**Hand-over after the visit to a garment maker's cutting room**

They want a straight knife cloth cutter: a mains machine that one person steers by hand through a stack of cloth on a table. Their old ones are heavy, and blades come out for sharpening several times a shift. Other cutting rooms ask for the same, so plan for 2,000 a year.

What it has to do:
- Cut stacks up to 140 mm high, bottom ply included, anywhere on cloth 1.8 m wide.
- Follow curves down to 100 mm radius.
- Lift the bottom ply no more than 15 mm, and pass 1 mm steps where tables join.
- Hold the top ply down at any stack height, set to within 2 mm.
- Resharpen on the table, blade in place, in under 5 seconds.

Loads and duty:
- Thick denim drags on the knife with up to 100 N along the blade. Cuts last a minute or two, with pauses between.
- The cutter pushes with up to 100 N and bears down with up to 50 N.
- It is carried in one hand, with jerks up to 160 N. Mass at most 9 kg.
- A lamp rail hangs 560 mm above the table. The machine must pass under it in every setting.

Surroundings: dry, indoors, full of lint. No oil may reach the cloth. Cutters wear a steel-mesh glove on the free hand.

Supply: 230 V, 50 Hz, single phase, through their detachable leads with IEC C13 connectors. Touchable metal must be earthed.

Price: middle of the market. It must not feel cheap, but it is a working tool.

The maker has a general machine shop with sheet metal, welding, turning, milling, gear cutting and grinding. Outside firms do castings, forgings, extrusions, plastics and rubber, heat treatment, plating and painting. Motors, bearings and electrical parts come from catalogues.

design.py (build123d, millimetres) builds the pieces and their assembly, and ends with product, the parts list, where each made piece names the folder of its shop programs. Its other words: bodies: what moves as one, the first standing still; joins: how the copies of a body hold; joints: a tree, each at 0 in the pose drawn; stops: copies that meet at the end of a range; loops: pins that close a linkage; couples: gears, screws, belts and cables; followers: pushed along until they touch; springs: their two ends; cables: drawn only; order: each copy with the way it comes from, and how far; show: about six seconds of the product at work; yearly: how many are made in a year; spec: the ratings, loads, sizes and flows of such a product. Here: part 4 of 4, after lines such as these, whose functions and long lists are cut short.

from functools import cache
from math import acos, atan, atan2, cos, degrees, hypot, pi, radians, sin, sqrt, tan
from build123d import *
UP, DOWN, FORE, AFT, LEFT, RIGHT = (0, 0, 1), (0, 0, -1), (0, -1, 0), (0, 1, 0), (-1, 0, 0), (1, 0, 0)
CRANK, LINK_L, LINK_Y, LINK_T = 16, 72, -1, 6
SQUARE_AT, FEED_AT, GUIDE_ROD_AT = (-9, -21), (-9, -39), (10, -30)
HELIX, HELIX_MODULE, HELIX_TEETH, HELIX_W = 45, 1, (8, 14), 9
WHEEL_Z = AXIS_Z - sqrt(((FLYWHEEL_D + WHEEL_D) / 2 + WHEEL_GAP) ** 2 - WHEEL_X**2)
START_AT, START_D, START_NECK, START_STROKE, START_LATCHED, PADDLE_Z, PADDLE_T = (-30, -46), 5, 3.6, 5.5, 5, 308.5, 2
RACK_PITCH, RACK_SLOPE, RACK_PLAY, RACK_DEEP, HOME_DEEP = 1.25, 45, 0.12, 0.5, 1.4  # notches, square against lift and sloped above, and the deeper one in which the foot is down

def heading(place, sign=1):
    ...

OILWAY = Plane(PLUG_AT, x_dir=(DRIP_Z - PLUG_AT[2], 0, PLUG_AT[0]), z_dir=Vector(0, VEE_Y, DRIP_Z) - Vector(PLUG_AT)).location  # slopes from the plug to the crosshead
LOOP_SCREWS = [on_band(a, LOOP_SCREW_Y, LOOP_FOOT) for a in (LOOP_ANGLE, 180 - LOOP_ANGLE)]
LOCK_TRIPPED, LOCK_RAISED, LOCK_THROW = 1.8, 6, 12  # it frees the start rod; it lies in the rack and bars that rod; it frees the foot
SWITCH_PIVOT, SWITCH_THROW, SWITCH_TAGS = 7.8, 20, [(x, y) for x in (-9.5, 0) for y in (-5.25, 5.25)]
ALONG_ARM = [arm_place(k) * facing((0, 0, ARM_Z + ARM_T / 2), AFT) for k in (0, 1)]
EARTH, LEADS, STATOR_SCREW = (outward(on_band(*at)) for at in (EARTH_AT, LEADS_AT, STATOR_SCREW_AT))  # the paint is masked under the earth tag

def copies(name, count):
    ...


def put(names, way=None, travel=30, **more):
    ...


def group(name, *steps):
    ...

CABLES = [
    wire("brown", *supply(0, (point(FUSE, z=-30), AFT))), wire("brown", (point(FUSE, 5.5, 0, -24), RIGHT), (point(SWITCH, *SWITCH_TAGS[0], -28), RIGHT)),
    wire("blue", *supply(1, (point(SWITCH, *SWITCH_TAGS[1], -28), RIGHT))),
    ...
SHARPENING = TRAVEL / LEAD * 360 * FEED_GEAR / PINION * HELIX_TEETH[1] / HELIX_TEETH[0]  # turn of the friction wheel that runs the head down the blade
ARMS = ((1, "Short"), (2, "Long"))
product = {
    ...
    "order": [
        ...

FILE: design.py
        *[group(f"arm {k}", put(f"Belt arm-{k}"), put(copies(f"{size} shoe pin", 2), DOWN), put(f"Shoe-{k}", DOWN), put(f"Tension spring-{k}", heading(ALONG_ARM[k - 1]), 45),
                put(f"Idler slide-{k}", heading(ALONG_ARM[k - 1])), put(f"{size} post", DOWN), put(f"@idler {k}", DOWN), put(f"Idler clip-{k}", AFT), put(f"Arm bush-{k}", DOWN)) for k, size in ARMS],
        group("spindle", put("Pulley shaft"), put("Pulley gear-1", DOWN)),
        group("shafts", put("Gear lid"), put(["Square shaft", "Feed screw", "Guide rod"], UP, 50), put(["Guide nut", "Trip screw"], DOWN), put("Pinion", DOWN, 45), put("Feed gear", DOWN, 45), put("Pulley gear-2", DOWN, 45)),
        group("head", put("Sharpener head"), put("@arm 1", DOWN), put("@arm 2", DOWN), put("@spindle", UP, 40), put("@shafts", UP, 50), put(copies("Head screw", 3), UP),
              put(copies("Belt pulley", 2), DOWN), put("Feed washer", DOWN), put("Feed nut", DOWN), put(copies("Abrasive belt", 2), in_place="threaded")),
        group("sharpener", put("Sharpener housing"), put("Feed bush-2", DOWN, 80), put("Feed bush-1", DOWN), put("Oil felt", AFT, 50), put("Gear bush", path=[[0, 0, 9], [0, 40, 0]]),
              put(["Tall tube", *copies("Short tube", 2)], UP), put("Tube cap", UP), put("@carrier", AFT, 60),
              put("Drive gear", path=[[0, 0, 11], [0, 40, 0]], lead=pi * HELIX_MODULE * HELIX_TEETH[1] / sin(radians(HELIX)), at=[*SQUARE_AT, WHEEL_Z]), put("Gear circlip", AFT), put("@wheel", AFT),
              put("Press spring", DOWN), put("Press screw", DOWN, 10), put(["Carrier lever", "Grease plug", "Lock spring"], FORE), put("Lever screw", FORE),
              put("@cover", FORE, 40), put(["Lower cover screw", "Upper cover screw"], FORE), put("Presser rod", DOWN, 120), put("Rod knob", UP), put("Lock lever", FORE), put("Lock screw", DOWN),
              put("@head", DOWN, 260), put("Shuttle", FORE), put("Shuttle screw", FORE), put("Presser foot", FORE, 80), put(copies("Foot screw", 2), FORE)),
        put("Front housing"), put("Pad bush", path=[[0, 0, 11], [0, 30, 0]]), put("@rotor", AFT, 60), put("@stator", AFT, 150), put("Fan", AFT, 70), put(["Rear bearing inner", "Rear bearing outer"], AFT, 40), put("Wave washer", AFT),
        put("Rear housing", AFT, 80), put(copies("Tie screw", 4), FORE, 120), put("Turning knob", AFT),
        put("@slider", FORE, 40), put(copies("Guide screw", 4), FORE), put(["Gib screw-1", "Gib screw-2"], RIGHT), put(["Gib screw-3", "Gib screw-4"], LEFT),
        put("@crank", FORE), put("Flywheel washer", FORE), put("Flywheel screw", FORE), put("@link", FORE), put("Crank washer", FORE), put("Crank screw", FORE),

        put("@oiler", heading(OILWAY, -1), 75), put("Oil plug", heading(OILWAY, -1)), put("Oil cup", UP),
        put("Carrying loop", UP), *[put(f"Loop screw-{k + 1}", [-v for v in way], 15) for k, (at, way) in enumerate(LOOP_SCREWS)],
        *[put(name, heading(EARTH)) for name in ("Earth tag", "Spring washer-1", "Earth screw")],
        *[put(name, UP, 40) for name in ("Terminal block", "Washer-3", "Spring washer-4", "Block screw")], put("Inlet", AFT),
        put("@switch", DOWN, 20), *[put(names, DOWN, 70) for names in (copies("Washer", 2), ["Spring washer-2", "Spring washer-3"], copies("Box screw", 2))],
        put("Box lid", LEFT), put(copies("Lid screw", 4), LEFT), put(copies("Lid nut", 4), RIGHT, 8),
        put("Blade", DOWN), put("@standard", AFT, 80), put(copies("Standard screw", 4), DOWN),  # the blade lines the standard up with the crosshead before its screws are drawn up
        put("Handle bracket", DOWN), put(copies("Bracket screw", 2), DOWN), put("@handle", AFT),
        put("@base", DOWN), put(copies("Heel screw", 4), DOWN), put("@sharpener", FORE, 120), put(["Housing screw-1", "Housing screw-3", "Housing screw-4"], FORE, 70), put("Housing screw-2", path=[[0, -18, 0], [-50, 0, 0]]),
        put("Arm spring", DOWN),
    ],
    "cables": CABLES,
    "show": [
        {"move": {"switch": SWITCH_THROW}, "seconds": 0.3}, {"move": {"motor": 1080}, "seconds": 1, "steady": True},
        {"move": {"lock": LOCK_TRIPPED}, "seconds": 0.1}, {"move": {"start": -START_LATCHED}, "seconds": 0.2}, {"move": {"lock": 0}, "seconds": 0.1},
        {"move": {"wheel": SHARPENING, "motor": 2160}, "seconds": 1.2, "steady": True}, {"move": {"wheel": 0, "motor": 3240}, "seconds": 1.2, "steady": True},
        {"move": {"lock": LOCK_TRIPPED}, "seconds": 0.1}, {"move": {"start": 0}, "seconds": 0.1},
        {"move": {"lock": LOCK_THROW}, "seconds": 0.2}, {"move": {"presser": 80 * RACK_PITCH}, "seconds": 0.6}, {"move": {"lock": LOCK_RAISED}, "seconds": 0.2},
        {"move": {"motor": 4320}, "seconds": 1, "steady": True},
    ],
    "spec": {
        "volts": 230, "watts": 750, "grams": 7600, "size": [None, None, 496],
        "work": [{"drive": "motor", "by": "motor", "out": "knife", "travel": 2 * CRANK, "newtons": 100, "rated": 1700}],  # at its short-time peak 750 W are taken in, and some 500 W reach the shaft
        "loads": [{"on": "Handle-1", "newtons": 100, "way": list(FORE)}, {"on": "Carrying loop-1", "newtons": 160, "way": list(UP)}],
    },
}
